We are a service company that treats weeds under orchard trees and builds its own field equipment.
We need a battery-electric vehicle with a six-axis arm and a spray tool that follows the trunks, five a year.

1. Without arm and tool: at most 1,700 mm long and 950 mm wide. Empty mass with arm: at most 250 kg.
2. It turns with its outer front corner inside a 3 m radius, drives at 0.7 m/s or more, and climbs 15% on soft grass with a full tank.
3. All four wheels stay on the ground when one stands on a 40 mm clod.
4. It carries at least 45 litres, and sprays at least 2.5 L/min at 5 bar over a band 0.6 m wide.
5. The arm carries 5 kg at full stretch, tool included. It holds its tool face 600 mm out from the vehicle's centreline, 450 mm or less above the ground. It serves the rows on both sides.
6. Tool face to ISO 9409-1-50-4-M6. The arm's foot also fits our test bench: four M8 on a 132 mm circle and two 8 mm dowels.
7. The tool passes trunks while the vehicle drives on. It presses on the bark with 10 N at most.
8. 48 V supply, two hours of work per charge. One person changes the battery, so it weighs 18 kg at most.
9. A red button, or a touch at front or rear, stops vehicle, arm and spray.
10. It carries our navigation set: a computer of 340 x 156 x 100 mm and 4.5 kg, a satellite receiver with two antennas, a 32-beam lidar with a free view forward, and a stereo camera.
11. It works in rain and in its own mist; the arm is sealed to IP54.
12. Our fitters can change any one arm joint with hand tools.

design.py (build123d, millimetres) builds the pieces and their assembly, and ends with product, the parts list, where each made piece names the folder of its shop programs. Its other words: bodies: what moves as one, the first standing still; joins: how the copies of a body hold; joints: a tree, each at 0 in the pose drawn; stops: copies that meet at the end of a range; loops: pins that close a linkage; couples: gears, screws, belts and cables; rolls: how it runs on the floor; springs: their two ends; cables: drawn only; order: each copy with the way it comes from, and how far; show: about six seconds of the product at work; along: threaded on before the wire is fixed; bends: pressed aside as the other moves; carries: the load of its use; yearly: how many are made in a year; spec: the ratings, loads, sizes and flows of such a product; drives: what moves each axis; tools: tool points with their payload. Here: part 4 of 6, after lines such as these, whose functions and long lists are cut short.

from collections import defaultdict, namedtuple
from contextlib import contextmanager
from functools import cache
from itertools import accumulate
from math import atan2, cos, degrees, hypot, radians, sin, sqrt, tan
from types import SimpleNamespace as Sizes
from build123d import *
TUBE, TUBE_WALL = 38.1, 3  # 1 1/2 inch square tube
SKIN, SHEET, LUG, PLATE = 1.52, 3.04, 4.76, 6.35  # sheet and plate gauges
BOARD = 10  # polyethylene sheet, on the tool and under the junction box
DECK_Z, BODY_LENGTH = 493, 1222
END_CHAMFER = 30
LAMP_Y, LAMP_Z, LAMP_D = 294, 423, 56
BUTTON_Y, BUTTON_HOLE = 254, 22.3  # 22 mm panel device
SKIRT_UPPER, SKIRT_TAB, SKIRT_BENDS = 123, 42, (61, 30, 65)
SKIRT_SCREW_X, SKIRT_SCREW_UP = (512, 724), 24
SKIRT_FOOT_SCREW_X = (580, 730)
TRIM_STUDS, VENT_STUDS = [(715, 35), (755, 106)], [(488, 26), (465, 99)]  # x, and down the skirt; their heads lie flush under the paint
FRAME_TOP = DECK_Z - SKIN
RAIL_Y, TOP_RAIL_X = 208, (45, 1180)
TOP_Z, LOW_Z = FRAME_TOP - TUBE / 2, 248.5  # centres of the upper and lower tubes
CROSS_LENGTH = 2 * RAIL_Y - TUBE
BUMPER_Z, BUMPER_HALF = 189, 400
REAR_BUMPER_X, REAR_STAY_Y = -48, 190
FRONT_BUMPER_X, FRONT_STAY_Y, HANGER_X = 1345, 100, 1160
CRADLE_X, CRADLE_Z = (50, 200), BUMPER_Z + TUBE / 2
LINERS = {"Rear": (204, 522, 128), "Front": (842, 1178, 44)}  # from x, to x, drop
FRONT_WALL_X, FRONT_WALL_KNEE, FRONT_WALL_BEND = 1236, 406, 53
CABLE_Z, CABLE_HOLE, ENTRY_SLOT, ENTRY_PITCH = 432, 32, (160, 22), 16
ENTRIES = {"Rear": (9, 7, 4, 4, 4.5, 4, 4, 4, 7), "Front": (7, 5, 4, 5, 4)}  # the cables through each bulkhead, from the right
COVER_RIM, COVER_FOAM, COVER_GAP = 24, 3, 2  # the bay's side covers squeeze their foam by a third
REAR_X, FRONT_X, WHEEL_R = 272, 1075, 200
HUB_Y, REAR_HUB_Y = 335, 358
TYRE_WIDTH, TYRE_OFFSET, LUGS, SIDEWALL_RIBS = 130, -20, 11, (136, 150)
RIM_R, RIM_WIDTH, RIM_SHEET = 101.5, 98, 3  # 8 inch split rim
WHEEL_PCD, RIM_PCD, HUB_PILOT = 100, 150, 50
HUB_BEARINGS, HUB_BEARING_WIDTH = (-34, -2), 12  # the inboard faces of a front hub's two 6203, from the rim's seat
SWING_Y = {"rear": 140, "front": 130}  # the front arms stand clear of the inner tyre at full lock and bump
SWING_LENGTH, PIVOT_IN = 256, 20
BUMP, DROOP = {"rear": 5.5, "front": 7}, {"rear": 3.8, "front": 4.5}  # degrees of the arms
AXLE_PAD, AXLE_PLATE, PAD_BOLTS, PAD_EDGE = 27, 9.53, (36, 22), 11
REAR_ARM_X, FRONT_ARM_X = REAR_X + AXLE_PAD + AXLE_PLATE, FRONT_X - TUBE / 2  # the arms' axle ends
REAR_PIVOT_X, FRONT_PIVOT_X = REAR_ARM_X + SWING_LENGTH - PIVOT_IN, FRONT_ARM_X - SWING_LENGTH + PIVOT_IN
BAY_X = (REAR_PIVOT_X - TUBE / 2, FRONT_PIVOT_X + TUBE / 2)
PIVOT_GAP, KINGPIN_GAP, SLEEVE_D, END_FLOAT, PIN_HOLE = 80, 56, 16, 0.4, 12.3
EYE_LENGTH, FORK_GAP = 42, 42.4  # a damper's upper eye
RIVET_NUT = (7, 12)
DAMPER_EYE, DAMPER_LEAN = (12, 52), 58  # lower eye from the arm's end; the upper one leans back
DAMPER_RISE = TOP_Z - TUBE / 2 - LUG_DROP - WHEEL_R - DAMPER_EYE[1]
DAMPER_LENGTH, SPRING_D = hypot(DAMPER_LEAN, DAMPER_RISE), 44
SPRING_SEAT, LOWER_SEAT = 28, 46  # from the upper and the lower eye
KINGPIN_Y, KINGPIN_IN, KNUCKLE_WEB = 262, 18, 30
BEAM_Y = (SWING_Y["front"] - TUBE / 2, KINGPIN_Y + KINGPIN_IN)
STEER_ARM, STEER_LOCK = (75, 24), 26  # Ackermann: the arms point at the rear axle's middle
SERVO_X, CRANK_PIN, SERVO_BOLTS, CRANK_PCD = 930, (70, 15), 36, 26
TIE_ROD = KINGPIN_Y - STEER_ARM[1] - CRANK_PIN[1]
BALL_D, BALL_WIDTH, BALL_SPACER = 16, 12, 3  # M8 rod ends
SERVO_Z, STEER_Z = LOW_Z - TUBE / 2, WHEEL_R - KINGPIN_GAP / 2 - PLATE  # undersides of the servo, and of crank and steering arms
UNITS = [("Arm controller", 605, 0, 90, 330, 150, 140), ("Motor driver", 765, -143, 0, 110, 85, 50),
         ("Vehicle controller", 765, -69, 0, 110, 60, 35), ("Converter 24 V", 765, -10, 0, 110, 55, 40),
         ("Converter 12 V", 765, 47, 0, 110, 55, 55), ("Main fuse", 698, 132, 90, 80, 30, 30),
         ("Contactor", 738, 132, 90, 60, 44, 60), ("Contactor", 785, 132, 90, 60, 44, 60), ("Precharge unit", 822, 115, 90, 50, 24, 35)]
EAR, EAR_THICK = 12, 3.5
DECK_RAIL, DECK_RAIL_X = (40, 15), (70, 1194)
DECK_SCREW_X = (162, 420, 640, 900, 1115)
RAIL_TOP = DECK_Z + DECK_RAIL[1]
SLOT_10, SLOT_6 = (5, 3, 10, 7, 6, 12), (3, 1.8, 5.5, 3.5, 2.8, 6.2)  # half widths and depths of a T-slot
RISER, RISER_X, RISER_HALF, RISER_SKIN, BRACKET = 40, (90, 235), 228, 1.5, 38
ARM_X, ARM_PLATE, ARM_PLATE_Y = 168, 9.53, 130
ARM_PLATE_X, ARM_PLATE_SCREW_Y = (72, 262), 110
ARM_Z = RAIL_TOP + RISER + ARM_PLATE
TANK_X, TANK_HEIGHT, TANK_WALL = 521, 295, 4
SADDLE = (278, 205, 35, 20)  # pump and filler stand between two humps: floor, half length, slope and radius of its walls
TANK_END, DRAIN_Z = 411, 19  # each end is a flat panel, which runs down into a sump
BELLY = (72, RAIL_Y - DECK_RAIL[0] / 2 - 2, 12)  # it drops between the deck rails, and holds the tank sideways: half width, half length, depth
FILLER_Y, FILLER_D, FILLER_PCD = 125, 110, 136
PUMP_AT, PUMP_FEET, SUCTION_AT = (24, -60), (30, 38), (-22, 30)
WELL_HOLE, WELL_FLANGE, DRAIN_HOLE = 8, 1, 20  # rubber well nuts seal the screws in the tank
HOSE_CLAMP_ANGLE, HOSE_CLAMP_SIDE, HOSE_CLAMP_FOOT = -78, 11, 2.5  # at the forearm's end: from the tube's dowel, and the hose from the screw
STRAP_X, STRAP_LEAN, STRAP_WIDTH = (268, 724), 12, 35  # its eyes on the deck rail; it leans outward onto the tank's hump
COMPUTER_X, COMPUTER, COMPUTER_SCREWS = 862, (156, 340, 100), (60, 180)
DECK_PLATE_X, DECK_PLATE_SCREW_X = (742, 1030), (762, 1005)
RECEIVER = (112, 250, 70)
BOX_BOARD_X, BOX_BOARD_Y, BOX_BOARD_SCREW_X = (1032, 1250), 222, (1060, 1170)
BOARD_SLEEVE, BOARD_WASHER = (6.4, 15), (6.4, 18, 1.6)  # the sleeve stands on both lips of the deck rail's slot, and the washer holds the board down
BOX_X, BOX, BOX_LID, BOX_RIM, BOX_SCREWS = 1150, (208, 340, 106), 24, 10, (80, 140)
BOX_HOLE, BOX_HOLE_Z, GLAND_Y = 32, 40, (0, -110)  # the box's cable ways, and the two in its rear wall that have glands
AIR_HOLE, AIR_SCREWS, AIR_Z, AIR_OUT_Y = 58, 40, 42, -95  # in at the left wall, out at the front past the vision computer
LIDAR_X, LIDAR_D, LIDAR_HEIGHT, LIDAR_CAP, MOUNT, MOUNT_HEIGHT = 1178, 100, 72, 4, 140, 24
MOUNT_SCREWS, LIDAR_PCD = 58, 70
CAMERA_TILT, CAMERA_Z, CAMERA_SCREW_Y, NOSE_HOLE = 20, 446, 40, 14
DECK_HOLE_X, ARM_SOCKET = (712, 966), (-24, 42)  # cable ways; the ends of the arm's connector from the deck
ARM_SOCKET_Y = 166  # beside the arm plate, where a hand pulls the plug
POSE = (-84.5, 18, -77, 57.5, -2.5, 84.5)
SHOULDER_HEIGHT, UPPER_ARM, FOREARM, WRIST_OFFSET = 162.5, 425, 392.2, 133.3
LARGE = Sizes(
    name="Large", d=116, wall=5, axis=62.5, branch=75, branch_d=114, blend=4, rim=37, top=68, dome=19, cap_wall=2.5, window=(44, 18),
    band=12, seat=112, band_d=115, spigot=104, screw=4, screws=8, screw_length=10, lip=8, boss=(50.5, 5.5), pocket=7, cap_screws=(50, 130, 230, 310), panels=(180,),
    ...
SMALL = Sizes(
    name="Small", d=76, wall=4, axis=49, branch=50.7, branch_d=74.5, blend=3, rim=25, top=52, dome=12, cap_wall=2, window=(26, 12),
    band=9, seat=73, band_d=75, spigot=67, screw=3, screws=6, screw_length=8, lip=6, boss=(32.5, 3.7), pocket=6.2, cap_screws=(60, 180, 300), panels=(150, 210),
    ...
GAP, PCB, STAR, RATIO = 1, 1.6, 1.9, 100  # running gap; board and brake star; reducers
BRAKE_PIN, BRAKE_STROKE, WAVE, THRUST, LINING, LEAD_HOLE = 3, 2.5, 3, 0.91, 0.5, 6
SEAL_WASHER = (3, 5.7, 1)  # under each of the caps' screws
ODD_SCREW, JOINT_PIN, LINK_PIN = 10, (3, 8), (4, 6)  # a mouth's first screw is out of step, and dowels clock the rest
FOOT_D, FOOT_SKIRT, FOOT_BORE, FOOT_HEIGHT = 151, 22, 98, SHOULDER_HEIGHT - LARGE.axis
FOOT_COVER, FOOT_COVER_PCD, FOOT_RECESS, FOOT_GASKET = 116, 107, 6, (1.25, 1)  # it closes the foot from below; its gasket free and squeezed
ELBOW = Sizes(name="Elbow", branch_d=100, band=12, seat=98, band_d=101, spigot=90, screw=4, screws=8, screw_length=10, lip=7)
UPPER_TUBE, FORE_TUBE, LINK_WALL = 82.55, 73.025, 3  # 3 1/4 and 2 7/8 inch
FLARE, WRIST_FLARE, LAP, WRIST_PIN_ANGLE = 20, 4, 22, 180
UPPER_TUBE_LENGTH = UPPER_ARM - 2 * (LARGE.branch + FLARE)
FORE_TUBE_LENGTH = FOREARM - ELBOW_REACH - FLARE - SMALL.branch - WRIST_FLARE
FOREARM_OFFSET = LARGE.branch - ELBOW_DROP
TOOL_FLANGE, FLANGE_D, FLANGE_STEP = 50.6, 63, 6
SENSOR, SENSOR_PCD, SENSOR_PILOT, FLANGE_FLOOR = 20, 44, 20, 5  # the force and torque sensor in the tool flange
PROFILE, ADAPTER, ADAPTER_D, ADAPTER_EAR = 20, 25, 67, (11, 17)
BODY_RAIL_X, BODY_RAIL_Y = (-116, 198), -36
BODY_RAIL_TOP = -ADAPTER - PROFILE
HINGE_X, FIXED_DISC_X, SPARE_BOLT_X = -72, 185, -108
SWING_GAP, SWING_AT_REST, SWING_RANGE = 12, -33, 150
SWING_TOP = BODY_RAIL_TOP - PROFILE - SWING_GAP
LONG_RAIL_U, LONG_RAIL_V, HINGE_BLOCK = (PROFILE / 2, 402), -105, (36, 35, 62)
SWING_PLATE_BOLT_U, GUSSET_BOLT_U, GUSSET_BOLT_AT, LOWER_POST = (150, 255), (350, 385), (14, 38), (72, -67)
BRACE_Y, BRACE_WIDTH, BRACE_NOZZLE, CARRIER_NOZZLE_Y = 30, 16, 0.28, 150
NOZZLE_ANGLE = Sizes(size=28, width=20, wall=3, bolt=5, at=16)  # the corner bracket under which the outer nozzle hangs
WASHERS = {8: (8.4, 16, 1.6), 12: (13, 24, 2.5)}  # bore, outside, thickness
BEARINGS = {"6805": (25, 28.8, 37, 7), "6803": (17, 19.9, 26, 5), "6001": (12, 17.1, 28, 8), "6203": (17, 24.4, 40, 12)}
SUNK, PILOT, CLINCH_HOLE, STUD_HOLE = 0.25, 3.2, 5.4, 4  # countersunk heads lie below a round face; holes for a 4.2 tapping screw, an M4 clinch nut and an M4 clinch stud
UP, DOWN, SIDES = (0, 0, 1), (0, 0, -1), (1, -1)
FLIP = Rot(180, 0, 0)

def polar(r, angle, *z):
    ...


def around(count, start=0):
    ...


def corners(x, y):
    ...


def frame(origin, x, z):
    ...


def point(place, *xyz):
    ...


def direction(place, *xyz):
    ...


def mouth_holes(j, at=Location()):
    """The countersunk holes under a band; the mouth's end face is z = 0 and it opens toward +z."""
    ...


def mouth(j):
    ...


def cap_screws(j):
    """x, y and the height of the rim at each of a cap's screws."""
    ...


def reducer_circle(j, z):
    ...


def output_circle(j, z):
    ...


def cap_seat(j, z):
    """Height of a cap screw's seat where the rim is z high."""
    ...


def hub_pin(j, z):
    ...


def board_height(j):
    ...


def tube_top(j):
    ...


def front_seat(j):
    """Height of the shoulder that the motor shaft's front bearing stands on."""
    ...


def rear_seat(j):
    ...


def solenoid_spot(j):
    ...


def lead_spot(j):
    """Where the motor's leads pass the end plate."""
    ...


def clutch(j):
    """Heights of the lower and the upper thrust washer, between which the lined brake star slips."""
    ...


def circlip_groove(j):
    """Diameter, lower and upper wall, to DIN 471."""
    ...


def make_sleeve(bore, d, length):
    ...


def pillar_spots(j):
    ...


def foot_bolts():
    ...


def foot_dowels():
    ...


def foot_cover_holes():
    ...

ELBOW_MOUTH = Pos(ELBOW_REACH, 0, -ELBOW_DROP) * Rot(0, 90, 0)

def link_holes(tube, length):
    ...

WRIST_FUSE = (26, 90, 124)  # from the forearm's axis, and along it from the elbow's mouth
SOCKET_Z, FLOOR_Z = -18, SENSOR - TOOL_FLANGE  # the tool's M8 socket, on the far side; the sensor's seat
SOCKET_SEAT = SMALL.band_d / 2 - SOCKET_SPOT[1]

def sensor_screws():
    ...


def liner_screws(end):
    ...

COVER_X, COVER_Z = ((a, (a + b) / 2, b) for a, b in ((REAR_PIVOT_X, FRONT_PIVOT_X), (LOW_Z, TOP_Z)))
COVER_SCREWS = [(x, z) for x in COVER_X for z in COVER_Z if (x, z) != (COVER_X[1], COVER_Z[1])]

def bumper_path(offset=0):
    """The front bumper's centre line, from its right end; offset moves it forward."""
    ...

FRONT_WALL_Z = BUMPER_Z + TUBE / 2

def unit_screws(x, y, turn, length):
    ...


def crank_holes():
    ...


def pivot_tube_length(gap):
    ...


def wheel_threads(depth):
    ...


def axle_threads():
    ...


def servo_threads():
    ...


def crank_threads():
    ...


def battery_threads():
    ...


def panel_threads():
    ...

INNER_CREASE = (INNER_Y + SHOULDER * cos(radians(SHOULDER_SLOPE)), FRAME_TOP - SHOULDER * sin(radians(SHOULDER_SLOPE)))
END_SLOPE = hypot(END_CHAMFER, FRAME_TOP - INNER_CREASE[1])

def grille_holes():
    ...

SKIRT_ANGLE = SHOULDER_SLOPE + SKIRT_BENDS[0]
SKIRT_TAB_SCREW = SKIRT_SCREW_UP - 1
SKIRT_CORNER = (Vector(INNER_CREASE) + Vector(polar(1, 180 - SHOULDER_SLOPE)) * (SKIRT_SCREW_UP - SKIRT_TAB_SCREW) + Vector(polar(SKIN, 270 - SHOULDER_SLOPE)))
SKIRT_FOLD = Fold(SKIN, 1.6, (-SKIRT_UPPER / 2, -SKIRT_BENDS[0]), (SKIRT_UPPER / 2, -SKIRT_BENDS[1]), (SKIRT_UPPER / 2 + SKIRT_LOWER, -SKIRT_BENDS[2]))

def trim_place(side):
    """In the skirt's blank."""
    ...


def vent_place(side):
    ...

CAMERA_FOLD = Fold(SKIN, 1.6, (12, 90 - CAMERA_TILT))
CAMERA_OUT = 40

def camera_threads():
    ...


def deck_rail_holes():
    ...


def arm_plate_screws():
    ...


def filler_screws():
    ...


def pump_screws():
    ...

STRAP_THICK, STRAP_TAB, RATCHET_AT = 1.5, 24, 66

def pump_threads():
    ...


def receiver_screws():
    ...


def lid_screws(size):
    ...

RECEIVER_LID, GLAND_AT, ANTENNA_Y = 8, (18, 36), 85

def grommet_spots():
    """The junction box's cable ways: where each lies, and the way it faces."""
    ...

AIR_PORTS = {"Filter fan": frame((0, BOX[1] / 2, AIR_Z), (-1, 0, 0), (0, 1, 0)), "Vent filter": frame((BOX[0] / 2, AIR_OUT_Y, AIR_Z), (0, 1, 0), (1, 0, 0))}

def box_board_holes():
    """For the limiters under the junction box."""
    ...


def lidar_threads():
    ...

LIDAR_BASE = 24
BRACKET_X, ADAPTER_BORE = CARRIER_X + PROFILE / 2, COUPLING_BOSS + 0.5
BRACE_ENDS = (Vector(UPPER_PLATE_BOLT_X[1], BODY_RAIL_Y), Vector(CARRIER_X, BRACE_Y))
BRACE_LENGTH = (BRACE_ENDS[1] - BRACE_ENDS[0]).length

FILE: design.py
def make_inner_ring(name):
    bore, split_d, _, width = BEARINGS[name]
    return make_sleeve(bore, split_d, width)


def make_outer_ring(name):
    _, split_d, d, width = BEARINGS[name]
    return make_sleeve(split_d + 0.1, d, width)


# ================================================================ putting it together
# Every copy is placed here in the order of assembly, with its body, its way in and what joins it.
PLACES, BODIES, JOINS, STEPS = defaultdict(list), defaultdict(list), [], [[]]
JOINTS, LOOPS, COUPLES, DRIVES, SPRINGS, STOPS, BENDS = [], [], [], [], [], [], []
CHASSIS = "chassis"
BODIES[CHASSIS] = []


def place(name, body, at):
    PLACES[name].append(at)
    BODIES[body].append(copy := f"{name}-{len(PLACES[name])}")
    return copy


def step(copies, way=None, travel=60, **more):
    STEPS[-1].append({"put": copies, **({"from": list(way), "travel": travel} if way and STEPS[-1] else {}), **more})


def put(name, body, at, way=None, travel=60, **joins):
    """One copy in a step of its own. It comes along its own z unless a way is given; weld=[...] and the like name what it is joined to."""
    copy = place(name, body, at)
    step([copy], way or direction(at, *UP), travel)
    for how, others in joins.items():
        JOINS.extend([copy, other, how] for other in ([others] if isinstance(others, str) else others))
    return copy


def put_all(name, body, places, travel=40):
    """Copies that come along their own z; those that share a way go in together."""
    by_way = defaultdict(list)
    for at in places:
        by_way[tuple(direction(at, *UP))].append(place(name, body, at))
    for way, copies in by_way.items():
        step(copies, way, travel)
    return [copy for copies in by_way.values() for copy in copies]


@contextmanager
def group(name, way, travel):
    STEPS.append([])
    yield
    steps = STEPS.pop()
    STEPS[-1].append({"group": name, "steps": steps})
    step(["@" + name], way, travel)


def facing(at, way):
    """A place at a point whose z points that way."""
    return Plane(at, z_dir=way).location


def on_holes(at, holes, sunk=0):
    return [at * facing(h.at, [-v for v in h.along]) * Pos(0, 0, -sunk) for h in holes]


def on_spots(at, spots, z):
    return [at * Pos(x, y, z) for x, y in spots]


def bolt(screw, body, places, grip):
    """Screws with lock nuts behind a grip."""
    size, length = screw.split()[-1].split("x")
    put_all(screw, body, places, int(length) + 10)
    put_all(f"Lock nut {size}", body, [at * Pos(0, 0, -grip) * FLIP for at in places])


def bearing(name, inner_body, outer_body, at, way, seat, how="press"):
    inner, outer = place(f"Bearing {name} inner ring", inner_body, at), place(f"Bearing {name} outer ring", outer_body, at)
    step([inner, outer], way, 70)
    JOINS.append([outer, seat, how])
    return inner


def hinge(name, on, moves, at, axis=UP, **more):
    JOINTS.append({"name": name, "type": "hinge", "on": on, "moves": moves, "at": point(at, 0, 0, 0), "axis": direction(at, *axis), **more})


FORWARD, BACK, LEFT, RIGHT = (1, 0, 0), (-1, 0, 0), (0, 1, 0), (0, -1, 0)
HANDS = {1: "left", -1: "right"}
ACROSS, UPRIGHT = Rot(0, 0, 90), Rot(0, -90, 0)  # a tube along y, and along z
# Each swing frame: x from its arms' ends toward the axle, and z up from the axle
SWINGS = {"rear": Pos(REAR_ARM_X, 0, WHEEL_R) * Rot(0, 0, 180), "front": Pos(FRONT_ARM_X, 0, WHEEL_R)}
PIVOT = (PIVOT_IN - SWING_LENGTH, 0)
DAMPER_TOP = (DAMPER_EYE[0] - DAMPER_LEAN, DAMPER_EYE[1] + DAMPER_RISE)
COIL_OVERS = {"rear": ("Damper body", "Damper rod", "Coil spring"), "front": ("Front damper body", "Front damper rod", "Front coil spring")}


def fork(end, side, spot, gap):
    """The two lugs that stand either side of a swing arm's plane."""
    return [SWINGS[end] * Pos(spot[0], side * SWING_Y[end] + y, spot[1]) * Rot(90, 0, 0) for y in (gap / 2 + LUG, -gap / 2)]

def fit_frame():
    """MIG-welded, then powder coated."""
    def cross(x, z, rails, way):
        return put("Cross tube", CHASSIS, Pos(x, -CROSS_LENGTH / 2, z) * ACROSS, way, weld=rails)

    walls = []
    left = put("Top rail", CHASSIS, Pos(TOP_RAIL_X[0], RAIL_Y, TOP_Z))
    hung = [point(swing, DAMPER_TOP[0], 0, 0)[0] for swing in SWINGS.values()]
    tops = [cross(x, TOP_Z, left, UP) for x in (*RISER_X, *hung, HANGER_X)]
    rails = {1: left, -1: put("Top rail", CHASSIS, Pos(TOP_RAIL_X[0], -RAIL_Y, TOP_Z), RIGHT, weld=tops)}
    posts = {s: [put("Post", CHASSIS, Pos(x, s * RAIL_Y, LOW_Z + TUBE / 2) * UPRIGHT, DOWN, weld=rails[s]) for x in (REAR_PIVOT_X, FRONT_PIVOT_X)] for s in SIDES}
    lows = [put("Lower rail", CHASSIS, Pos(BAY_X[0], s * RAIL_Y, LOW_Z), DOWN, weld=posts[s]) for s in SIDES]
    sills = [cross(x, LOW_Z, lows, DOWN) for x in (REAR_PIVOT_X, FRONT_PIVOT_X)]
    for end, sill, top in zip(SWINGS, sills, tops[2:4]):
        for s in SIDES:
            for spot, tube, gap in ((PIVOT, sill, PIVOT_GAP), (DAMPER_TOP, top, FORK_GAP)):
                for at in fork(end, s, spot, gap):
                    put("Pivot lug", CHASSIS, at, DOWN, weld=tube)
    put("Floor", CHASSIS, Pos(0, 0, LOW_Z + TUBE / 2), UP, 260, weld=sills)
    for k, (x, way) in enumerate(zip(BAY_X, (BACK, FORWARD))):
        wall = place("Bulkhead", CHASSIS, frame((x, 0, LOW_Z), (0, way[0], 0), way))
        step([wall], path=[[20 * way[0], 0, 0], [0, 0, -320]])
        JOINS.extend([wall, tube, "weld"] for tube in (sills[k], *(posts[s][k] for s in SIDES)))
        walls.append((wall, frame((x + way[0] * SKIN, 0, CABLE_Z), LEFT, way)))
    put("Servo plate", CHASSIS, Pos(SERVO_X, 0, SERVO_Z - PLATE), DOWN, weld=sills[1])
    cradle = put("Battery cradle", CHASSIS, Pos(CRADLE_X[0], 0, CRADLE_Z), DOWN, weld=list(rails.values()))
    put("Cradle wall", CHASSIS, frame((CRADLE_X[1], 0, 0), LEFT, FORWARD), DOWN, weld=[cradle, *rails.values()])
    stays = [put("Rear stay", CHASSIS, Pos(REAR_BUMPER_X + TUBE / 2, s * REAR_STAY_Y, BUMPER_Z), DOWN, weld=cradle) for s in SIDES]
    rear = put("Rear bumper", CHASSIS, Pos(REAR_BUMPER_X, -BUMPER_HALF, BUMPER_Z) * ACROSS, BACK, weld=stays)
    hangers = [put("Hanger", CHASSIS, Pos(HANGER_X, s * FRONT_STAY_Y, BUMPER_Z + TUBE / 2) * UPRIGHT, DOWN, weld=tops[-1]) for s in SIDES]
    stays = [put("Front stay", CHASSIS, Pos(HANGER_X - TUBE / 2, s * FRONT_STAY_Y, BUMPER_Z), DOWN, weld=h) for s, h in zip(SIDES, hangers)]
    front = put("Front bumper", CHASSIS, Pos(FRONT_BUMPER_X, 0, BUMPER_Z), FORWARD, weld=stays)
    put("Front wall", CHASSIS, frame((FRONT_WALL_X, 0, FRONT_WALL_Z), LEFT, FORWARD), weld=hangers + stays)
    for end, (wall, at) in zip(ENTRIES, walls):
        put(end + " entry plate", CHASSIS, at, press=wall)
    for s, low in zip(SIDES, lows):
        seats = [(rails[s], Pos(x, s * RAIL_Y, FRAME_TOP)) for x in DECK_SCREW_X] + [(low, Pos(x, s * RAIL_Y, LOW_Z - TUBE / 2) * FLIP) for x in SKIRT_FOOT_SCREW_X]
        sides = [(rails[s], x, TOP_Z) for end in LINERS for x in liner_screws(end)]
        sides += [({LOW_Z: low, TOP_Z: rails[s]}.get(z, posts[s][x > COVER_X[1]]), x, z) for x, z in COVER_SCREWS]
        for tube, at in seats + [(tube, facing((x, s * (RAIL_Y + TUBE / 2), z), (0, s, 0))) for tube, x, z in sides]:
            put("Rivet nut", CHASSIS, at * Pos(0, 0, -RIVET_NUT[1]), travel=20, crimp=tube)
    _, end = bumper_path()
    for s in SIDES:
        put("Tube plug", CHASSIS, frame((REAR_BUMPER_X, s * BUMPER_HALF, BUMPER_Z), UP, (0, s, 0)), press=rear)
        put("Tube plug", CHASSIS, frame((FRONT_BUMPER_X + end.origin.X, -s * end.origin.Y, BUMPER_Z), UP, (-end.z_dir.X, s * end.z_dir.Y, 0)), press=front)
    put("Rear safety edge", CHASSIS, Pos(REAR_BUMPER_X - TUBE / 2, 0, BUMPER_Z) * Rot(0, 0, 180), BACK, glue=rear)
    put("Front safety edge", CHASSIS, Pos(FRONT_BUMPER_X, 0, BUMPER_Z), FORWARD, glue=front)


FLOOR_TOP = LOW_Z + TUBE / 2 + LUG
BATTERY_AT = Pos(CRADLE_X[0], 0, CRADLE_Z + SHEET)


def fit_electrics():
    for name, x, y, turn, length, *_ in UNITS:
        put(name, CHASSIS, Pos(x, y, FLOOR_TOP) * Rot(0, 0, turn), UP, 260)
        put_all("Cap screw M4x8", CHASSIS, on_spots(Location(), unit_screws(x, y, turn, length), FLOOR_TOP + EAR_THICK))
    for s in SIDES:
        face = RAIL_Y + TUBE / 2 + COVER_GAP
        with group(f"bay cover {1 + (s < 0)}", (0, s, 0), 40):
            cover = put("Bay cover", CHASSIS, Pos(0, s * (face + SKIN / 2) + SKIN / 2, 0) * Rot(90, 0, 0))
            put("Cover gasket", CHASSIS, Pos(0, s * (face - COVER_FOAM / 2) + COVER_FOAM / 2, 0) * Rot(90, 0, 0), (0, -s, 0), glue=cover)
        put_all("Cap screw M5x16", CHASSIS, [facing((x, s * (face + SKIN), z), (0, s, 0)) for x, z in COVER_SCREWS])
    with group("battery", BACK, 200):
        put("Battery", CHASSIS, BATTERY_AT)
        put("Battery panel", CHASSIS, BATTERY_AT * Pos(1, 0, 0), BACK)
        put_all("Button screw M4x12", CHASSIS, on_holes(BATTERY_AT, panel_threads(), -5))
    put_all("Button screw M6x12", CHASSIS, on_holes(BATTERY_AT, battery_threads(), -SHEET))


def weld_arm(end, side, body, base):
    """A swing arm with its lugs; gives its pivot tube and where that lies."""
    swing = SWINGS[end]
    arm = put("Swing arm", body, swing * Pos(0, side * SWING_Y[end], 0) * Rot(0, 0, 180), direction(swing, *BACK), weld=base)
    for at in fork(end, side, (0, 0), TUBE):
        put("Damper lug", body, at, UP, weld=arm)
    at = swing * Pos(PIVOT[0], side * SWING_Y[end], 0) * Rot(-90 * side, 0, 0)
    return put("Pivot tube", body, at, travel=80, weld=arm), at


def bush(tube, at, body, gap, sleeve, holder):
    """Both bushes of a pivot, and the sleeve that the holder's fork will clamp."""
    for turn in (Location(), FLIP):
        put("Pivot bush", body, at * turn * Pos(0, 0, pivot_tube_length(gap) / 2), travel=30, press=tube)
    put(sleeve, holder, at * Pos(0, 0, -gap / 2), travel=gap + 10)


def pin(body, end, side, spot, gap):
    """A bolt from outside, and its nut from inside."""
    swing = SWINGS[end]
    at = swing * facing((spot[0], side * (SWING_Y[end] + gap / 2 + LUG), spot[1]), (0, side, 0))
    out, rise, seat = Vector(direction(at, *UP)), [0, 0, 70 if spot == DAMPER_EYE else -80], at * Pos(0, 0, -gap - 2 * LUG) * FLIP
    step([place("Pivot bolt" if spot == PIVOT else "Damper bolt", body, at)], path=[list(out * (gap + 46)), rise, list(out * 240)])
    way_in = [list(out * (-36 if spot == PIVOT else -25)), *([direction(swing, -60, 0, 0), [0, 0, 150]] if spot == DAMPER_TOP else [rise])]
    if spot == PIVOT:
        step([place("Washer M12", body, seat)], path=way_in)
        seat *= Pos(0, 0, WASHERS[12][2])
    step([place("Lock nut M12", body, seat)], path=way_in)


def hang_arm(end, side, body):
    """An arm's pivot bolt and its coil-over."""
    swing, name = SWINGS[end], f"{end} damper {1 + (side < 0)}"
    pin(CHASSIS, end, side, PIVOT, PIVOT_GAP)
    at = swing * Pos(DAMPER_TOP[0], side * SWING_Y[end], DAMPER_TOP[1]) * Rot(0, -degrees(atan2(DAMPER_LEAN, DAMPER_RISE)), 0)
    seat = at * Pos(0, 0, LOWER_SEAT - DAMPER_LENGTH)
    parts = [place(*part) for part in zip(COIL_OVERS[end], (name, name + " rod", name), (at, at, seat))]
    step(parts, direction(swing, *BACK), 80)
    pin(CHASSIS, end, side, DAMPER_TOP, FORK_GAP)
    pin(body, end, side, DAMPER_EYE, TUBE)
    hinge(name + " eye", CHASSIS, name, at, LEFT)
    JOINTS.append({"name": name + " stroke", "type": "slide", "on": name, "moves": name + " rod", "at": point(at, 0, 0, -100), "axis": direction(at, *UP)})
    LOOPS.append({"between": [name + " rod", body], "at": point(at, 0, 0, -DAMPER_LENGTH), "axis": LEFT})
    SPRINGS.append({"copy": parts[2], "from": [name + " rod", point(seat, 0, 0, 0)], "to": [name, point(at, 0, 0, -SPRING_SEAT)]})


def swing_hinge(name, end, body, y):
    # The travel ends on the bump stops inside the dampers, which aren't drawn
    hinge(name, CHASSIS, body, SWINGS[end] * Pos(PIVOT[0], y, 0), RIGHT, range=[-DROOP[end], BUMP[end]])


def wheel_place(x, side):
    return Pos(x, side * (REAR_HUB_Y if x == REAR_X else HUB_Y), WHEEL_R) * Rot(-90 * side, 0, 0)


def wheel_name(end, side):
    return f"{end} {HANDS[side]} wheel"


def fit_rear_axle():
    swing, at = SWINGS["rear"], Pos(REAR_X, 0, WHEEL_R)
    with group("rear axle", DOWN, 320):
        case = place("Transaxle", "rear axle", at)
        shafts = [place("Half shaft", wheel_name("rear", s), wheel_place(REAR_X, s)) for s in SIDES]
        step([case, *shafts])
        for s in SIDES:
            with group(f"rear arm {1 + (s < 0)}", FORWARD, 40):
                plate = put("Axle plate", "rear axle", swing * frame((0, s * SWING_Y["rear"], 0), LEFT, FORWARD))
                bush(*weld_arm("rear", s, "rear axle", plate), "rear axle", PIVOT_GAP, "Pivot sleeve", CHASSIS)
        put_all("Cap screw M8x25", "rear axle", on_holes(at, axle_threads(), -AXLE_PLATE))
    swing_hinge("rear swing", "rear", "rear axle", 0)
    for s, shaft in zip(SIDES, shafts):
        hang_arm("rear", s, "rear axle")
        name = wheel_name("rear", s)
        hinge(name, "rear axle", name, Pos(REAR_X, s * REAR_HUB_Y, WHEEL_R), LEFT)
        # 800 W at 3000 rpm through 78:1, shared by the differential
        DRIVES.append({"joint": name, "by": [case, shaft], "rated": 80, "peak": 200, "speed": 230, "brake": True, "with": wheel_name("rear", -s)})


def fit_knuckle(side, arm):
    name, wheel = HANDS[side] + " knuckle", wheel_name("front", side)
    at, hub_at = Pos(FRONT_X, side * KINGPIN_Y, WHEEL_R), wheel_place(FRONT_X, side)
    out, turn = (0, side, 0), Location() if side > 0 else FLIP
    web_at = at * Pos(0, side * KNUCKLE_WEB, 0) * Rot(-90 * side, 0, 0)
    with group(name, out, 80):
        web = put("Knuckle web", name, web_at)
        put("Knuckle lug", name, at * Pos(0, 0, KINGPIN_GAP / 2 + PLATE * (side < 0)) * turn, (0, -side, 0), weld=web)
        put("Steering arm", name, at * Pos(0, 0, -KINGPIN_GAP / 2 - PLATE * (side > 0)) * turn, (0, -side, 0), weld=web)
        put("Stub axle", name, web_at, (0, -side, 0), 120, weld=web)
        put("Hub collar", name, web_at * Pos(0, 0, PLATE), travel=80)
        with group(wheel + " hub", out, 80):
            hub = put("Front hub", wheel, hub_at)
            inner, outer = (hub_at * Pos(0, 0, z) for z in HUB_BEARINGS)
            bearing("6203", name, wheel, inner, (0, -side, 0), hub)
            put("Hub spacer", name, inner * Pos(0, 0, HUB_BEARING_WIDTH))
            bearing("6203", name, wheel, outer, out, hub)
        put("Hub washer", name, outer * Pos(0, 0, HUB_BEARING_WIDTH))
        put("Lock nut M12", name, outer * Pos(0, 0, HUB_BEARING_WIDTH + WASHERS[12][2]))
    put("Kingpin", name, at * Pos(0, 0, KINGPIN_GAP / 2 + PLATE), travel=110)
    under = at * FLIP * Pos(0, 0, KINGPIN_GAP / 2 + PLATE)
    put("Washer M12", name, under, travel=40)
    put("Lock nut M12", name, under * Pos(0, 0, WASHERS[12][2]), travel=40)
    hinge(name, arm, name, at)
    hinge(wheel, name, wheel, Pos(FRONT_X, side * HUB_Y, WHEEL_R), LEFT)


def fit_front_axle():
    for s, hand in HANDS.items():
        body, king_at = hand + " front arm", Pos(FRONT_X, s * KINGPIN_Y, WHEEL_R)
        swing_hinge(hand + " front swing", "front", body, s * SWING_Y["front"])
        with group(body, DOWN, 320):
            beam = put("Axle beam", body, Pos(FRONT_X, s * BEAM_Y[0], WHEEL_R) * Rot(0, 0, 90 * s))
            king = put("Kingpin tube", body, king_at, weld=beam)
            bush(*weld_arm("front", s, body, beam), body, PIVOT_GAP, "Pivot sleeve", CHASSIS)
            bush(king, king_at, body, KINGPIN_GAP, "Kingpin sleeve", hand + " knuckle")
            put("Tube plug", body, frame((FRONT_X, s * BEAM_Y[0], WHEEL_R), UP, (0, -s, 0)), press=beam)
            fit_knuckle(s, body)
        hang_arm("front", s, body)


def fit_steering():
    """The servo stands on the frame; the tie rods' ball ends follow each wheel's travel."""
    at, crank_at = Pos(SERVO_X, 0, SERVO_Z), Pos(SERVO_X, 0, STEER_Z)
    servo = [place("Steering servo", CHASSIS, at), place("Servo shaft", "crank", at)]
    step(servo, UP, 80)
    put_all("Cap screw M6x16", CHASSIS, on_holes(at, servo_threads(), -PLATE))
    with group("crank", DOWN, 60):
        put("Crank", "crank", crank_at)
        put_all("Bolt M8x35", "crank", on_holes(crank_at, crank_holes()[:2]))
    put_all("Cap screw M5x16", "crank", on_holes(at, crank_threads(), -PLATE))
    hinge("steering", CHASSIS, "crank", at, range=[-STEER_LOCK, STEER_LOCK])
    # Its "brake" is the worm, which locks itself
    DRIVES.append({"joint": "steering", "by": servo, "rated": 50, "peak": 110, "speed": 60, "brake": True})
    for s, hand in HANDS.items():
        name, knuckle, inner = hand + " tie rod", hand + " knuckle", crank_at * Pos(CRANK_PIN[0], s * CRANK_PIN[1], 0)
        ends, ball = {"crank": inner, knuckle: inner * Pos(0, s * TIE_ROD, 0)}, Pos(0, 0, -BALL_SPACER - BALL_WIDTH / 2)
        put("Bolt M8x35", knuckle, ends[knuckle] * Pos(0, 0, PLATE))
        for holder, end in ends.items():
            put("Spacer 8x3", holder, end * FLIP)
        step([place("Tie rod", name, inner * ball * Rot(0, 0, 90 * s)), *(place("Rod end ball", holder, end * ball) for holder, end in ends.items())], DOWN)
        for holder, end in ends.items():
            put("Lock nut M8", holder, end * Pos(0, 0, -BALL_SPACER - BALL_WIDTH) * FLIP)
        JOINTS.append({"name": name, "type": "ball", "on": "crank", "moves": name, "at": point(inner * ball, 0, 0, 0), "axis": UP})
        LOOPS.append({"between": [name, knuckle], "type": "ball", "at": point(ends[knuckle] * ball, 0, 0, 0)})


def fit_wheels():
    for end, x in (("rear", REAR_X), ("front", FRONT_X)):
        for s in SIDES:
            name, at = wheel_name(end, s), wheel_place(x, s)
            with group(name, (0, s, 0), 160):
                inner = put("Inner rim", name, at * Pos(0, 0, RIM_SHEET) * FLIP)
                tyre = put("Tyre", name, Pos(point(at, 0, 0, TYRE_OFFSET)) * Rot(90, 0, 0) * Rot(0, 0, -90), (0, s, 0), 140, press=inner)  # its air presses the beads on
                rim = put("Outer rim", name, at * Pos(0, 0, RIM_SHEET), press=tyre)
                put("Tyre valve", name, at * Pos(0, 0, RIM_SHEET), BACK, 10, press=rim)
                bolt("Bolt M8x16", name, on_spots(at, [polar(RIM_PCD / 2, a) for a in around(4, 45)], 2 * RIM_SHEET), 2 * RIM_SHEET)
            put_all("Bolt M10x20", name, on_holes(at, wheel_threads(0), -2 * RIM_SHEET))


def end_place(front):
    """The tail's or the nose's blank."""
    way, slope = (1 if front else -1), (FRAME_TOP - INNER_CREASE[1]) / END_SLOPE
    x = BODY_LENGTH - SKIN - END_CHAMFER if front else SKIN + END_CHAMFER
    return frame((x, 0, FRAME_TOP), (0, -way, 0), (way * slope, 0, END_CHAMFER / END_SLOPE))


def skirt_place(side):
    y, z, _ = SKIRT_CORNER + Vector(polar(SKIRT_UPPER / 2, -SKIRT_ANGLE))
    out = polar(1, 90 - SKIRT_ANGLE)
    return frame((0, side * y, z), (side, 0, 0), (0, side * out[0], out[1]))


RAIL_NUTS = [RISER_X[0] + RISER, RISER_X[1] - RISER, *STRAP_X, *DECK_PLATE_SCREW_X, *BOX_BOARD_SCREW_X]
CAMERA_BRACKET_AT = frame((BODY_LENGTH, 0, CAMERA_Z), RIGHT, FORWARD)
CAMERA_AT = CAMERA_BRACKET_AT * CAMERA_FOLD.frame(0) * Pos(0, CAMERA_FOLD.flat(12 + CAMERA_OUT), SKIN)


def fit_body():
    for end in LINERS:
        for s in SIDES:
            put(end + " liner", CHASSIS, Pos(0, s * (RAIL_Y + TUBE / 2 + SKIN / 2) + SKIN / 2, TOP_Z) * Rot(90, 0, 0), (0, s, 0))
            put_all("Cap screw M5x12", CHASSIS, [facing((x, s * (RAIL_Y + TUBE / 2 + SKIN), TOP_Z), (0, s, 0)) for x in liner_screws(end)])
    with group("body", UP, 200):
        deck = put("Deck", CHASSIS, Pos(0, 0, FRAME_TOP))
        put("Tail", CHASSIS, end_place(False), BACK, weld=deck)
        nose = put("Nose", CHASSIS, end_place(True), FORWARD, weld=deck)
        put("Small grommet", CHASSIS, end_place(True) * Pos(0, END_SLOPE / 2, SKIN), press=nose)
        for x in DECK_HOLE_X:  # the one over the electrics closes round its cable
            put("Sealing grommet" if BAY_X[0] < x < BAY_X[1] else "Open grommet", CHASSIS, Pos(x, 0, DECK_Z), press=deck)
        put("Arm socket", CHASSIS, Pos(ARM_X, ARM_SOCKET_Y, DECK_Z))
        put("Ring nut", CHASSIS, Pos(ARM_X, ARM_SOCKET_Y, FRAME_TOP) * FLIP, travel=36)
        grille = frame((0, 0, 0), RIGHT, BACK)
        with group("grille", BACK, 60):
            ribs = put("Grille", CHASSIS, grille)
            for at in on_holes(grille, grille_holes()):
                put("Insert", CHASSIS, at, travel=15, press=ribs)  # pressed in hot
        put_all("Cap screw M4x6", CHASSIS, on_holes(grille, grille_holes(), -SKIN))
        for s, device in zip(SIDES, ("Master switch", "Stop button")):
            lamp, panel = facing((0, s * LAMP_Y, LAMP_Z), BACK), end_place(False) * Pos(s * BUTTON_Y, END_SLOPE / 2 - 1, SKIN)
            put("Tail lamp", CHASSIS, lamp)
            put("Lock nut M10", CHASSIS, lamp * Pos(0, 0, -SKIN) * FLIP, travel=25)
            put(device, CHASSIS, panel)
            put("Ring nut", CHASSIS, panel * Pos(0, 0, -SKIN) * FLIP, travel=36)
    for s in SIDES:
        at = frame((DECK_RAIL_X[0], s * RAIL_Y, DECK_Z), LEFT, FORWARD)
        with group(f"deck rail {1 + (s < 0)}", UP, 40):
            rail = put("Deck rail", CHASSIS, at)
            for x in sorted(RAIL_NUTS):
                put("T-nut", CHASSIS, Pos(x, s * RAIL_Y, RAIL_TOP - SLOT_10[1]), FORWARD, DECK_RAIL_X[1] - x + 20)
            put("Rail end", CHASSIS, at, BACK, glue=rail)
        put_all("Cap screw M5x16", CHASSIS, on_holes(at, deck_rail_holes()))
    for s, hand in zip(SIDES, ("Left", "Right")):
        at, top = skirt_place(s), -SKIRT_UPPER / 2
        tab = on_spots(at * SKIRT_FOLD.frame(0), [(s * x, SKIRT_FOLD.flat(top - SKIRT_TAB_SCREW)) for x in SKIRT_SCREW_X], 0)
        with group(hand.lower() + " skirt", (0, s * 0.8, -0.6), 200):
            skirt = put(hand + " skirt", CHASSIS, at)
            for spot in tab:
                put("Clinch nut", CHASSIS, spot * FLIP, travel=20, press=skirt)
            studs = [spot * FLIP for spot in on_spots(at, [(s * x, top + down) for x, down in TRIM_STUDS + VENT_STUDS], SKIN)]
            for spot in studs:
                put("Clinch stud", CHASSIS, spot, direction(at, *UP), 20, press=skirt)
            put(hand + " trim", CHASSIS, at * trim_place(s), direction(at, *DOWN), 30)
            put(hand + " vent", CHASSIS, at * vent_place(s), direction(at, *DOWN), 30)
            put_all("Lock nut M4", CHASSIS, [spot * Pos(0, 0, 2 * SKIN) for spot in studs], 15)
        put_all("Button screw M4x8", CHASSIS, [spot * Pos(0, 0, 2 * SKIN) for spot in tab])  # a hex key reaches them under the tank
        put_all("Cap screw M5x12", CHASSIS, [Pos(x, s * RAIL_Y, LOW_Z - TUBE / 2 - SKIN) * FLIP for x in SKIRT_FOOT_SCREW_X])
    put("Camera bracket", CHASSIS, CAMERA_BRACKET_AT)
    put_all("Tapping screw 4.2x9.5", CHASSIS, on_spots(CAMERA_BRACKET_AT, [(s * CAMERA_SCREW_Y, 0) for s in SIDES], SKIN))
    put("Stereo camera", CHASSIS, CAMERA_AT)
    put_all("Cap screw M4x8", CHASSIS, on_holes(CAMERA_AT, camera_threads(), -SKIN))


def fit_riser():
    top, lip = RAIL_TOP + RISER, SLOT_10[1]
    for k, (x, way) in enumerate(zip(RISER_X, SIDES)):
        with group(f"riser {k + 1}", UP, 60):
            put("Riser", CHASSIS, frame((x, -RISER_HALF, top - RISER / 2), (way, 0, 0), LEFT))
            for s in SIDES:
                corner = Pos(x + way * RISER / 2, s * RAIL_Y, RAIL_TOP) * Rot(0, 0, 90 - 90 * way)
                put("T-nut", CHASSIS, Pos(x, s * ARM_PLATE_SCREW_Y, top - lip) * ACROSS, (0, s, 0), 140)
                put("T-nut", CHASSIS, corner * frame((-lip, 0, RISER / 2), LEFT, FORWARD), (0, s, 0))
                put("Corner bracket", CHASSIS, corner, (way, 0, 0))
                put("Button screw M6x12", CHASSIS, corner * facing((4, 0, RISER / 2), FORWARD))
        put_all("Button screw M6x12", CHASSIS, [Pos(RAIL_NUTS[k], s * RAIL_Y, RAIL_TOP + 4) for s in SIDES])
    at = Pos(ARM_X, 0, top)
    plate = put("Arm plate", CHASSIS, at)
    put_all("Countersunk screw M6x20", CHASSIS, on_spots(at, arm_plate_screws(), ARM_PLATE - 0.08))
    for spot in on_spots(at, foot_dowels(), 0.5):
        put("Dowel", CHASSIS, spot, press=plate)


TANK_AT = Pos(TANK_X, 0, RAIL_TOP)
PUMP_PLACE = TANK_AT * Pos(*PUMP_AT, SADDLE[0] + WELL_FLANGE)
COMPUTER_AT = Pos(COMPUTER_X, 0, RAIL_TOP + SHEET)
RECEIVER_AT = COMPUTER_AT * Pos(0, 0, COMPUTER[2])
BOX_AT = Pos(BOX_X, 0, RAIL_TOP + BOARD)
MOUNT_AT = Pos(LIDAR_X, 0, RAIL_TOP + BOARD + BOX[2])


def fit_tank():
    with group("tank", UP, 80):
        tank = put("Tank", CHASSIS, TANK_AT)
        strainer = place("Strainer", CHASSIS, TANK_AT * Pos(*SUCTION_AT, TANK_WALL - BELLY[2]))
        step([strainer], path=[[0, 0, 100], [-SUCTION_AT[0], FILLER_Y - SUCTION_AT[1], 0], [0, 0, TANK_HEIGHT]])
        JOINS.append([strainer, tank, "rests"])
        put("Small grommet", CHASSIS, TANK_AT * Pos(*SUCTION_AT, SADDLE[0]), press=tank)
        for at in on_spots(TANK_AT, filler_screws() + pump_screws(), SADDLE[0]):
            put("Well nut", CHASSIS, at, travel=20, press=tank)
        neck = TANK_AT * Pos(0, FILLER_Y, SADDLE[0] + WELL_FLANGE)
        put("Filler gasket", CHASSIS, neck * Pos(0, 0, -WELL_FLANGE))
        put("Filler neck", CHASSIS, neck)
        put_all("Cap screw M4x16", CHASSIS, on_spots(TANK_AT, filler_screws(), SADDLE[0] + WELL_FLANGE + 4))
        put("Filler cap", CHASSIS, neck * Pos(0, 0, 26))
        put("Drain plug", CHASSIS, TANK_AT * facing((0, -TANK_END, DRAIN_Z), RIGHT), press=tank)
        with group("pump", UP, 60):
            put("Pump", CHASSIS, PUMP_PLACE)
            put("Pump head", CHASSIS, PUMP_PLACE, BACK)
            put_all("Cap screw M4x30", CHASSIS, on_holes(PUMP_PLACE, pump_threads(), -22), 80)
        put_all("Cap screw M4x16", CHASSIS, on_spots(TANK_AT, pump_screws(), SADDLE[0] + WELL_FLANGE + 4))
    for s, name in zip(SIDES, ("Left strap", "Strap")):
        strap = place(name, CHASSIS, Pos(TANK_X, s * RAIL_Y, RAIL_TOP))
        step([strap], in_place="tied")  # laid over the tank, and ratcheted tight once its eyes are screwed down
    put_all("Button screw M6x10", CHASSIS, [Pos(x, s * RAIL_Y, RAIL_TOP + STRAP_THICK) for x in STRAP_X for s in SIDES])

def fit_boxes():
    """Screws through a box's wall are set in sealant."""
    with group("computer", UP, 40):
        plate = put("Deck plate", CHASSIS, Pos(0, 0, RAIL_TOP))
        put("Open grommet", CHASSIS, Pos(DECK_HOLE_X[1], 0, RAIL_TOP + SHEET), press=plate)
        put("Computer", CHASSIS, COMPUTER_AT)
        bolt("Cap screw M5x16", CHASSIS, on_spots(COMPUTER_AT, corners(*COMPUTER_SCREWS), 5), 5 + SHEET)
    put_all("Button screw M6x12", CHASSIS, [Pos(x, s * RAIL_Y, RAIL_TOP + SHEET) for x in DECK_PLATE_SCREW_X for s in SIDES])
    box = put("Receiver box", CHASSIS, RECEIVER_AT)
    put_all("Cap screw M4x10", CHASSIS, on_spots(RECEIVER_AT, receiver_screws(), 3))
    put("Satellite receiver", CHASSIS, RECEIVER_AT * Pos(0, 30, 3), travel=80, glue=box)
    put("Inertial unit", CHASSIS, RECEIVER_AT * Pos(0, -50, 3), travel=80, glue=box)
    put("Gland", CHASSIS, RECEIVER_AT * facing((GLAND_AT[0], -RECEIVER[1] / 2, GLAND_AT[1]), RIGHT))
    lid_at = RECEIVER_AT * Pos(0, 0, RECEIVER[2] - RECEIVER_LID)
    with group("receiver lid", UP, 40):
        put("Receiver lid", CHASSIS, lid_at)
        bolt_at = on_spots(lid_at, [(-10, s * ANTENNA_Y) for s in SIDES], RECEIVER_LID)
        put_all("Antenna", CHASSIS, bolt_at)
        put_all("Lock nut M10", CHASSIS, [at * Pos(0, 0, -3) * FLIP for at in bolt_at])
    put_all("Cap screw M4x16", CHASSIS, on_spots(lid_at, lid_screws(RECEIVER), 4))
    with group("junction box", UP, 40):
        fit_plate("Box board", CHASSIS, Pos(0, 0, RAIL_TOP), box_board_holes())
        box = put("Junction box", CHASSIS, BOX_AT)
        bolt("Cap screw M5x20", CHASSIS, on_spots(BOX_AT, corners(*BOX_SCREWS), 3), BOARD + 3)
        for at, way in grommet_spots():
            if way[0] and at[1] in GLAND_Y:
                put("Twin gland", CHASSIS, BOX_AT * frame(at, LEFT, way), travel=20)
                put("Gland nut", CHASSIS, BOX_AT * frame(at, LEFT, way) * Pos(0, 0, -3) * FLIP, travel=20)
            else:
                put("Blind grommet", CHASSIS, BOX_AT * facing(at, way), press=box)
        for name, at in AIR_PORTS.items():
            put(name, CHASSIS, BOX_AT * at)
            bolt("Cap screw M4x12", CHASSIS, on_spots(BOX_AT * at, [(s * AIR_SCREWS, 0) for s in SIDES], 3), 6)
        put("Vision computer", CHASSIS, BOX_AT * Pos(10, -60, 3), travel=100, glue=box)
        put("Router", CHASSIS, BOX_AT * Pos(10, 75, 3), travel=100, glue=box)
        put("Box converter", CHASSIS, BOX_AT * Pos(-77, 70, 3), travel=100, glue=box)
    seats = [Pos(x, s * RAIL_Y, RAIL_TOP) for x in BOX_BOARD_SCREW_X for s in SIDES]
    put_all("Spacer 6x10", CHASSIS, seats)
    put_all("Board washer", CHASSIS, [at * Pos(0, 0, BOARD) for at in seats])
    put_all("Button screw M6x20", CHASSIS, [at * Pos(0, 0, BOARD + BOARD_WASHER[2]) for at in seats])
    lid_at = BOX_AT * Pos(0, 0, BOX[2] - BOX_LID)
    with group("junction lid", UP, 40):
        put("Junction lid", CHASSIS, lid_at)
        with group("lidar", UP, 40):
            put("Lidar mount", CHASSIS, MOUNT_AT)
            at = MOUNT_AT * Pos(0, 0, MOUNT_HEIGHT)
            step([place("Lidar " + name, CHASSIS, at * Pos(0, 0, z)) for name, z in (("base", 0), ("head", LIDAR_BASE), ("cap", LIDAR_HEIGHT - LIDAR_CAP))], UP)
            put_all("Cap screw M4x12", CHASSIS, on_holes(at, lidar_threads(), -5))
        bolt("Cap screw M4x16", CHASSIS, on_spots(MOUNT_AT, corners(MOUNT_SCREWS, MOUNT_SCREWS), 4), 7)
    put_all("Cap screw M4x16", CHASSIS, on_spots(lid_at, lid_screws(BOX), 4))


LINK_1 = Pos(ARM_X, 0, ARM_Z) * Rot(0, 0, POSE[0])
LINK_2 = LINK_1 * Pos(0, 0, SHOULDER_HEIGHT) * Rot(0, -POSE[1], 0)
LINK_3 = LINK_2 * Pos(UPPER_ARM, 0, 0) * Rot(0, -POSE[2], 0)
LINK_4 = LINK_3 * Pos(FOREARM, 0, 0) * Rot(0, -POSE[3], 0)
LINK_5 = LINK_4 * Pos(0, -WRIST_OFFSET, 0) * Rot(POSE[4], 0, 0) * Pos(SMALL.axis + SMALL.branch, 0, 0)
TOOL = LINK_5 * Pos(0, 0, -SMALL.axis - TOOL_FLANGE) * Rot(0, 0, POSE[5])
HOUSINGS = [LINK_1 * frame((0, 0, FOOT_HEIGHT), RIGHT, UP), LINK_2 * frame((0, -LARGE.branch, 0), FORWARD, RIGHT),
            LINK_2 * frame((UPPER_ARM, -LARGE.branch, 0), BACK, RIGHT), LINK_3 * frame((FOREARM, -FOREARM_OFFSET - SMALL.axis, 0), BACK, LEFT),
            LINK_4 * frame((SMALL.axis, -WRIST_OFFSET, 0), LEFT, BACK), LINK_5 * frame((0, 0, -SMALL.axis), BACK, UP)]
ELBOW_AT = LINK_3 * frame((0, -LARGE.branch, 0), FORWARD, RIGHT)
# The mouth that each joint's output hub sits in
MOUTHS = [Pos(ARM_X, 0, ARM_Z + FOOT_HEIGHT), HOUSINGS[0] * mouth(LARGE), ELBOW_AT,
          LINK_4 * frame((0, -FOREARM_OFFSET - SMALL.axis, 0), FORWARD, LEFT), HOUSINGS[5] * mouth(SMALL), TOOL * Pos(0, 0, TOOL_FLANGE)]
# Joint, size, the links that carry its housing and its output, and its range each way from zero; the controller keeps the arm off the vehicle
ARM = [("base", LARGE, "shoulder link", CHASSIS, 360), ("shoulder", LARGE, "upper arm", "shoulder link", 360), ("elbow", LARGE, "upper arm", "forearm", 360),
       ("wrist 1", SMALL, "forearm", "wrist link 1", 360), ("wrist 2", SMALL, "wrist link 1", "wrist link 2", 360), ("wrist 3", SMALL, "wrist link 2", "tool", 360)]
# The feed hose's clips, on the far side of each tube
FOREARM_CLIP = -30
CLIPS = {"upper arm": [LINK_2 * frame((x, UPPER_TUBE / 2 - LARGE.branch - LARGE.axis, 0), FORWARD, LEFT) for x in (175, 265)],
         "forearm": [LINK_3 * frame((x, -FOREARM_OFFSET, 0), FORWARD, DOWN) * Rot(-FOREARM_CLIP, 0, 0) * Pos(0, 0, FORE_TUBE / 2) for x in (170, 260)]}
HOSE_CLAMP_AT = ELBOW_AT * ELBOW_MOUTH * frame(polar(FORE_TUBE / 2, HOSE_CLAMP_ANGLE, FLARE + FORE_TUBE_LENGTH - LAP / 2), DOWN, polar(1, HOSE_CLAMP_ANGLE, 0))


def fit_joint(n, way):
    """One joint, built on the bench and brought in that way, still open. Its screws take thread locker; those of the reducer are class 12.9."""
    (name, j, case, output, limit), at, hub_at = ARM[n], HOUSINGS[n], MOUTHS[n]
    size, rotor, capward, outward = j.name + " ", name + " rotor", direction(at, *UP), direction(at, *DOWN)

    def level(z):
        return at * Pos(0, 0, z)

    with group(name + " joint", way, 100):
        put(size + "housing", case, at)
        with group(name + " cartridge", outward, 130):
            carrier = put(size + "motor carrier", case, at)
            put("Dowel 3x8", case, at * Pos(j.reducer_pcd / 2, 0, j.flange - 4.5), travel=60, press=carrier)
            first = bearing(j.bearing_name, rotor, case, level(front_seat(j)), capward, carrier)
            stator = put(size + "stator", case, level(j.stator[1]), glue=carrier)
            with group(rotor, capward, 90):
                shaft = put(size + "motor shaft", rotor, at)
                magnets = put(size + "rotor", rotor, level(j.stator[1] + 2), glue=shaft)
            with group(name + " end plate", capward, 70):
                plate = put(size + "end plate", case, at)
                second = bearing(j.bearing_name, rotor, case, level(rear_seat(j) - j.bearing[2]), outward, plate)
                put("Lead bush", case, at * Pos(*lead_spot(j), j.plate), press=plate)
            JOINS.extend([ring, shaft, "press"] for ring in (first, second))
            put_all(size + "pillar", case, on_spots(at, pillar_spots(j), j.plate))
            brake = [place(size + "brake solenoid", case, at * Pos(solenoid_spot(j))), place(size + "brake pin", name + " brake", at * Pos(solenoid_spot(j)))]
            step(brake, capward)
            put(size + "brake collar", rotor, at)
            put(size + "wave spring", rotor, level(clutch(j)[0] - WAVE))
            washer = put(size + "thrust washer", rotor, level(clutch(j)[0]))
            with group(name + " star", capward, 40):
                star = put(size + "brake star", name + " star", level(j.star[2]))
                lining, _ = (put(size + "brake lining", name + " star", level(j.star[2] + z), side, glue=star) for z, side in ((-LINING, outward), (STAR, capward)))
            put(size + "thrust washer", rotor, level(clutch(j)[1]))
            put(size + "circlip", rotor, level(clutch(j)[1] + THRUST), snap=shaft)  # the wave spring is held down meanwhile
            put(size + "motor encoder ring", rotor, level(circlip_groove(j)[2]), glue=shaft)  # it bears no load
            gears = [place(size + "wave generator", rotor, level(j.face + 3)), place(size + "reducer case", case, at), place(size + "reducer output", output, hub_at)]
            step(gears, outward)
            JOINS.append([gears[0], shaft, "glue"])
        put_all(f"Cap screw M{j.screw}x{j.reducer_screw}", case, [at * Pos(spot) * FLIP for spot in reducer_circle(j, j.reducer[1])])
        with group(name + " hub", outward, 130):
            hub = put(size + "output hub", output, hub_at)
            put("Dowel 3x8", output, hub_at * Pos(hub_pin(j, j.face - j.hub_web)), press=hub)
            put(size + "cable tube", output, hub_at, glue=hub)
        put_all(f"Cap screw M{j.screw}x{j.hub_screw}", output, [hub_at * Pos(spot) * FLIP for spot in output_circle(j, j.face - j.hub_web)])
        put(size + "felt ring", output, hub_at, outward)
    parent, child = (output, case) if n < 2 else (case, output)
    hinge(name, parent, child, at, DOWN if n in (3, 4) else UP, range=[-limit - POSE[n], limit - POSE[n]])
    hinge(rotor, case, rotor, at)
    hinge(name + " star", rotor, name + " star", at, holds_by=[washer, lining])
    # The coil holds the pin down, and the spring inside the solenoid holds it up
    JOINTS.append({"name": name + " brake", "type": "slide", "on": case, "moves": name + " brake", "at": point(at, *solenoid_spot(j)), "axis": capward,
                   "range": [0, BRAKE_STROKE], "holds_by": brake})
    COUPLES.append({"follows": rotor, "drive": name, "ratio": RATIO * (1 if n in (0, 1, 3, 4) else -1), "between": [gears[0], gears[1 if n < 2 else 2]], "unit": True})
    DRIVES.append({"joint": name, "by": [stator, magnets], "rated": j.rated, "peak": j.peak, "speed": 180, "brake": True})


def close_joint(n):
    """With the links joined and the cables drawn through, the board is plugged and lowered. The joint's zero is measured, and stored on it."""
    (name, j, case, output, _), at = ARM[n], HOUSINGS[n]
    size, top = j.name + " ", board_height(j) + PCB
    tube = f"{size}cable tube-{sum(other is j for _, other, *_ in ARM[:n + 1])}"
    with group(name + " board", direction(at, *UP), 60):
        board = put(size + "driver board", case, at * Pos(0, 0, board_height(j)))
        put(size + "tube bush", case, at * Pos(0, 0, top), press=board)
    put_all("Cap screw M3x8", case, on_spots(at, pillar_spots(j), top))
    put(size + "output encoder ring", output, MOUTHS[n] * Pos(0, 0, tube_top(j)), clamp=tube)
    put(size + "cap seal", case, at)
    put(size + "cap", case, at)
    seats = [at * Pos(x, y, cap_seat(j, z)) for x, y, z in cap_screws(j)]
    put_all("Sealing washer", case, seats)
    put_all("Cap screw M3x12", case, [seat * Pos(0, 0, SEAL_WASHER[2]) for seat in seats])


def close_mouth(j, body, at):
    """The circle of radial screws, and the band over it."""
    put_all(f"Countersunk screw M{j.screw}x{j.screw_length}", body, on_holes(at, mouth_holes(j), SUNK), 15)
    step([place(j.name + " band", body, at)], in_place="opened")


def fit_tube(name, mouths, flanges, d, flare, length):
    """A link's tube, with a flange bonded and pinned into each end."""
    at = mouths[0] * Pos(0, 0, flare)
    with group(name, direction(at, *UP), 40):
        pipe = put(name.capitalize() + " tube", name, at)
        if name == "forearm":
            put("Wrist fuse", name, mouths[0], direction(at, *DOWN), WRIST_FUSE[2], glue=pipe)
        for flange, mouth_at, seat in zip(flanges, mouths, on_holes(at, link_holes(d, length), LINK_PIN[1] + 0.1)):
            put("Dowel 4x6", name, seat, travel=20, press=put(flange, name, mouth_at, direction(mouth_at, *DOWN), glue=pipe))
        for clip in CLIPS[name]:
            put(name.capitalize() + " clip", name, clip, travel=20, glue=pipe)
        if name == "forearm":
            put("Hose clamp", name, HOSE_CLAMP_AT, travel=20)
            put("Button screw M4x12", name, HOSE_CLAMP_AT * Pos(0, 0, HOSE_CLAMP_FOOT), travel=20)  # set in sealant


def fit_arm():
    def out_of(at):
        return direction(at, *UP)

    def into(at):
        return direction(at, *DOWN)

    foot = Pos(ARM_X, 0, ARM_Z)
    with group("foot", UP, 60):
        put("Foot", CHASSIS, foot)
        cover = foot * Pos(0, 0, FOOT_RECESS - FOOT_GASKET[1] - LUG)
        put("Foot gasket", CHASSIS, foot * Pos(0, 0, FOOT_RECESS - FOOT_GASKET[0]), DOWN, 30)
        with group("foot cover", DOWN, 50):
            put("Foot cover", CHASSIS, cover)
            put("Gland", CHASSIS, cover * Pos(0, 0, LUG))
        put_all("Countersunk screw M3x12", CHASSIS, on_holes(cover, foot_cover_holes()[:-1], 0.04))
    put_all("Cap screw M8x30", CHASSIS, on_spots(foot, foot_bolts(), FOOT_SKIRT), 90)
    for n, body in enumerate((CHASSIS, "shoulder link")):
        fit_joint(n, out_of(MOUTHS[n]))
        close_mouth(LARGE, body, MOUTHS[n])
    at = HOUSINGS[1] * mouth(LARGE)
    fit_tube("upper arm", (at, HOUSINGS[2] * mouth(LARGE)), ["Upper arm flange"] * 2, UPPER_TUBE, FLARE, UPPER_TUBE_LENGTH)
    close_mouth(LARGE, "upper arm", at)
    fit_joint(2, out_of(at))
    close_mouth(LARGE, "upper arm", HOUSINGS[2] * mouth(LARGE))
    put("Elbow", "forearm", ELBOW_AT, into(ELBOW_AT), 30)
    close_mouth(LARGE, "forearm", ELBOW_AT)
    at = ELBOW_AT * ELBOW_MOUTH
    fit_tube("forearm", (at, HOUSINGS[3] * mouth(SMALL)), ["Forearm flange", "Wrist flange"], FORE_TUBE, FLARE, FORE_TUBE_LENGTH)
    close_mouth(ELBOW, "forearm", at)
    fit_joint(3, out_of(at))
    close_mouth(SMALL, "forearm", HOUSINGS[3] * mouth(SMALL))
    put("Wrist extension", "wrist link 1", MOUTHS[3], into(MOUTHS[3]), 30)
    close_mouth(SMALL, "wrist link 1", MOUTHS[3])
    fit_joint(4, into(MOUTHS[3]))
    close_mouth(SMALL, "wrist link 1", HOUSINGS[4] * mouth(SMALL))
    fit_joint(5, into(MOUTHS[4]))
    close_mouth(SMALL, "wrist link 2", MOUTHS[4])
    at = MOUTHS[5]
    with group("tool flange", into(at), 30):
        flange = put("Tool flange", "tool", at)
        put("Dowel 3x8", "tool", at * Pos(SENSOR_PCD / 2, 0, FLOOR_Z + FLANGE_FLOOR - JOINT_PIN[1]), press=flange)
        put("Force sensor", "tool", TOOL, into(at))
        put_all("Cap screw M5x12", "tool", on_spots(at, sensor_screws(), FLOOR_Z + FLANGE_FLOOR))
        put("Tool converter", "tool", at * Pos(-SENSOR_PCD / 2, 0, FLOOR_Z + FLANGE_FLOOR), glue=flange)
        put("Tool socket", "tool", at * facing((0, SOCKET_SEAT, SOCKET_Z), LEFT), travel=20)
    close_mouth(SMALL, "tool", at)
    for n in range(len(ARM)):
        close_joint(n)


SWING = TOOL * Pos(HINGE_X, BODY_RAIL_Y, SWING_TOP) * Rot(0, 0, SWING_AT_REST)

BRACE_AT = TOOL * frame(BRACE_ENDS[0] + Vector(0, 0, BODY_RAIL_TOP - PROFILE - SHEET), BRACE_ENDS[1] - BRACE_ENDS[0], UP)
VALVES_AT = TOOL * Pos(BRACKET_X + BOARD, 0, -ADAPTER - PROFILE / 2)
NOZZLE_ANGLE_AT = VALVES_AT * Pos(0, CARRIER_NOZZLE_Y, -NOZZLE_ANGLE.at)
# Two nozzles on each limb; 300 above the ground their fans join into a band of 0.7 m
NOZZLES = [BRACE_AT * Pos(BRACE_NOZZLE * BRACE_LENGTH, 0, 0) * Rot(0, 0, -90), NOZZLE_ANGLE_AT * Pos(NOZZLE_ANGLE.at, 0, 0),
           *(SWING * Pos(u, LONG_RAIL_V, -PROFILE) * ACROSS for u in SWING_PLATE_BOLT_U)]
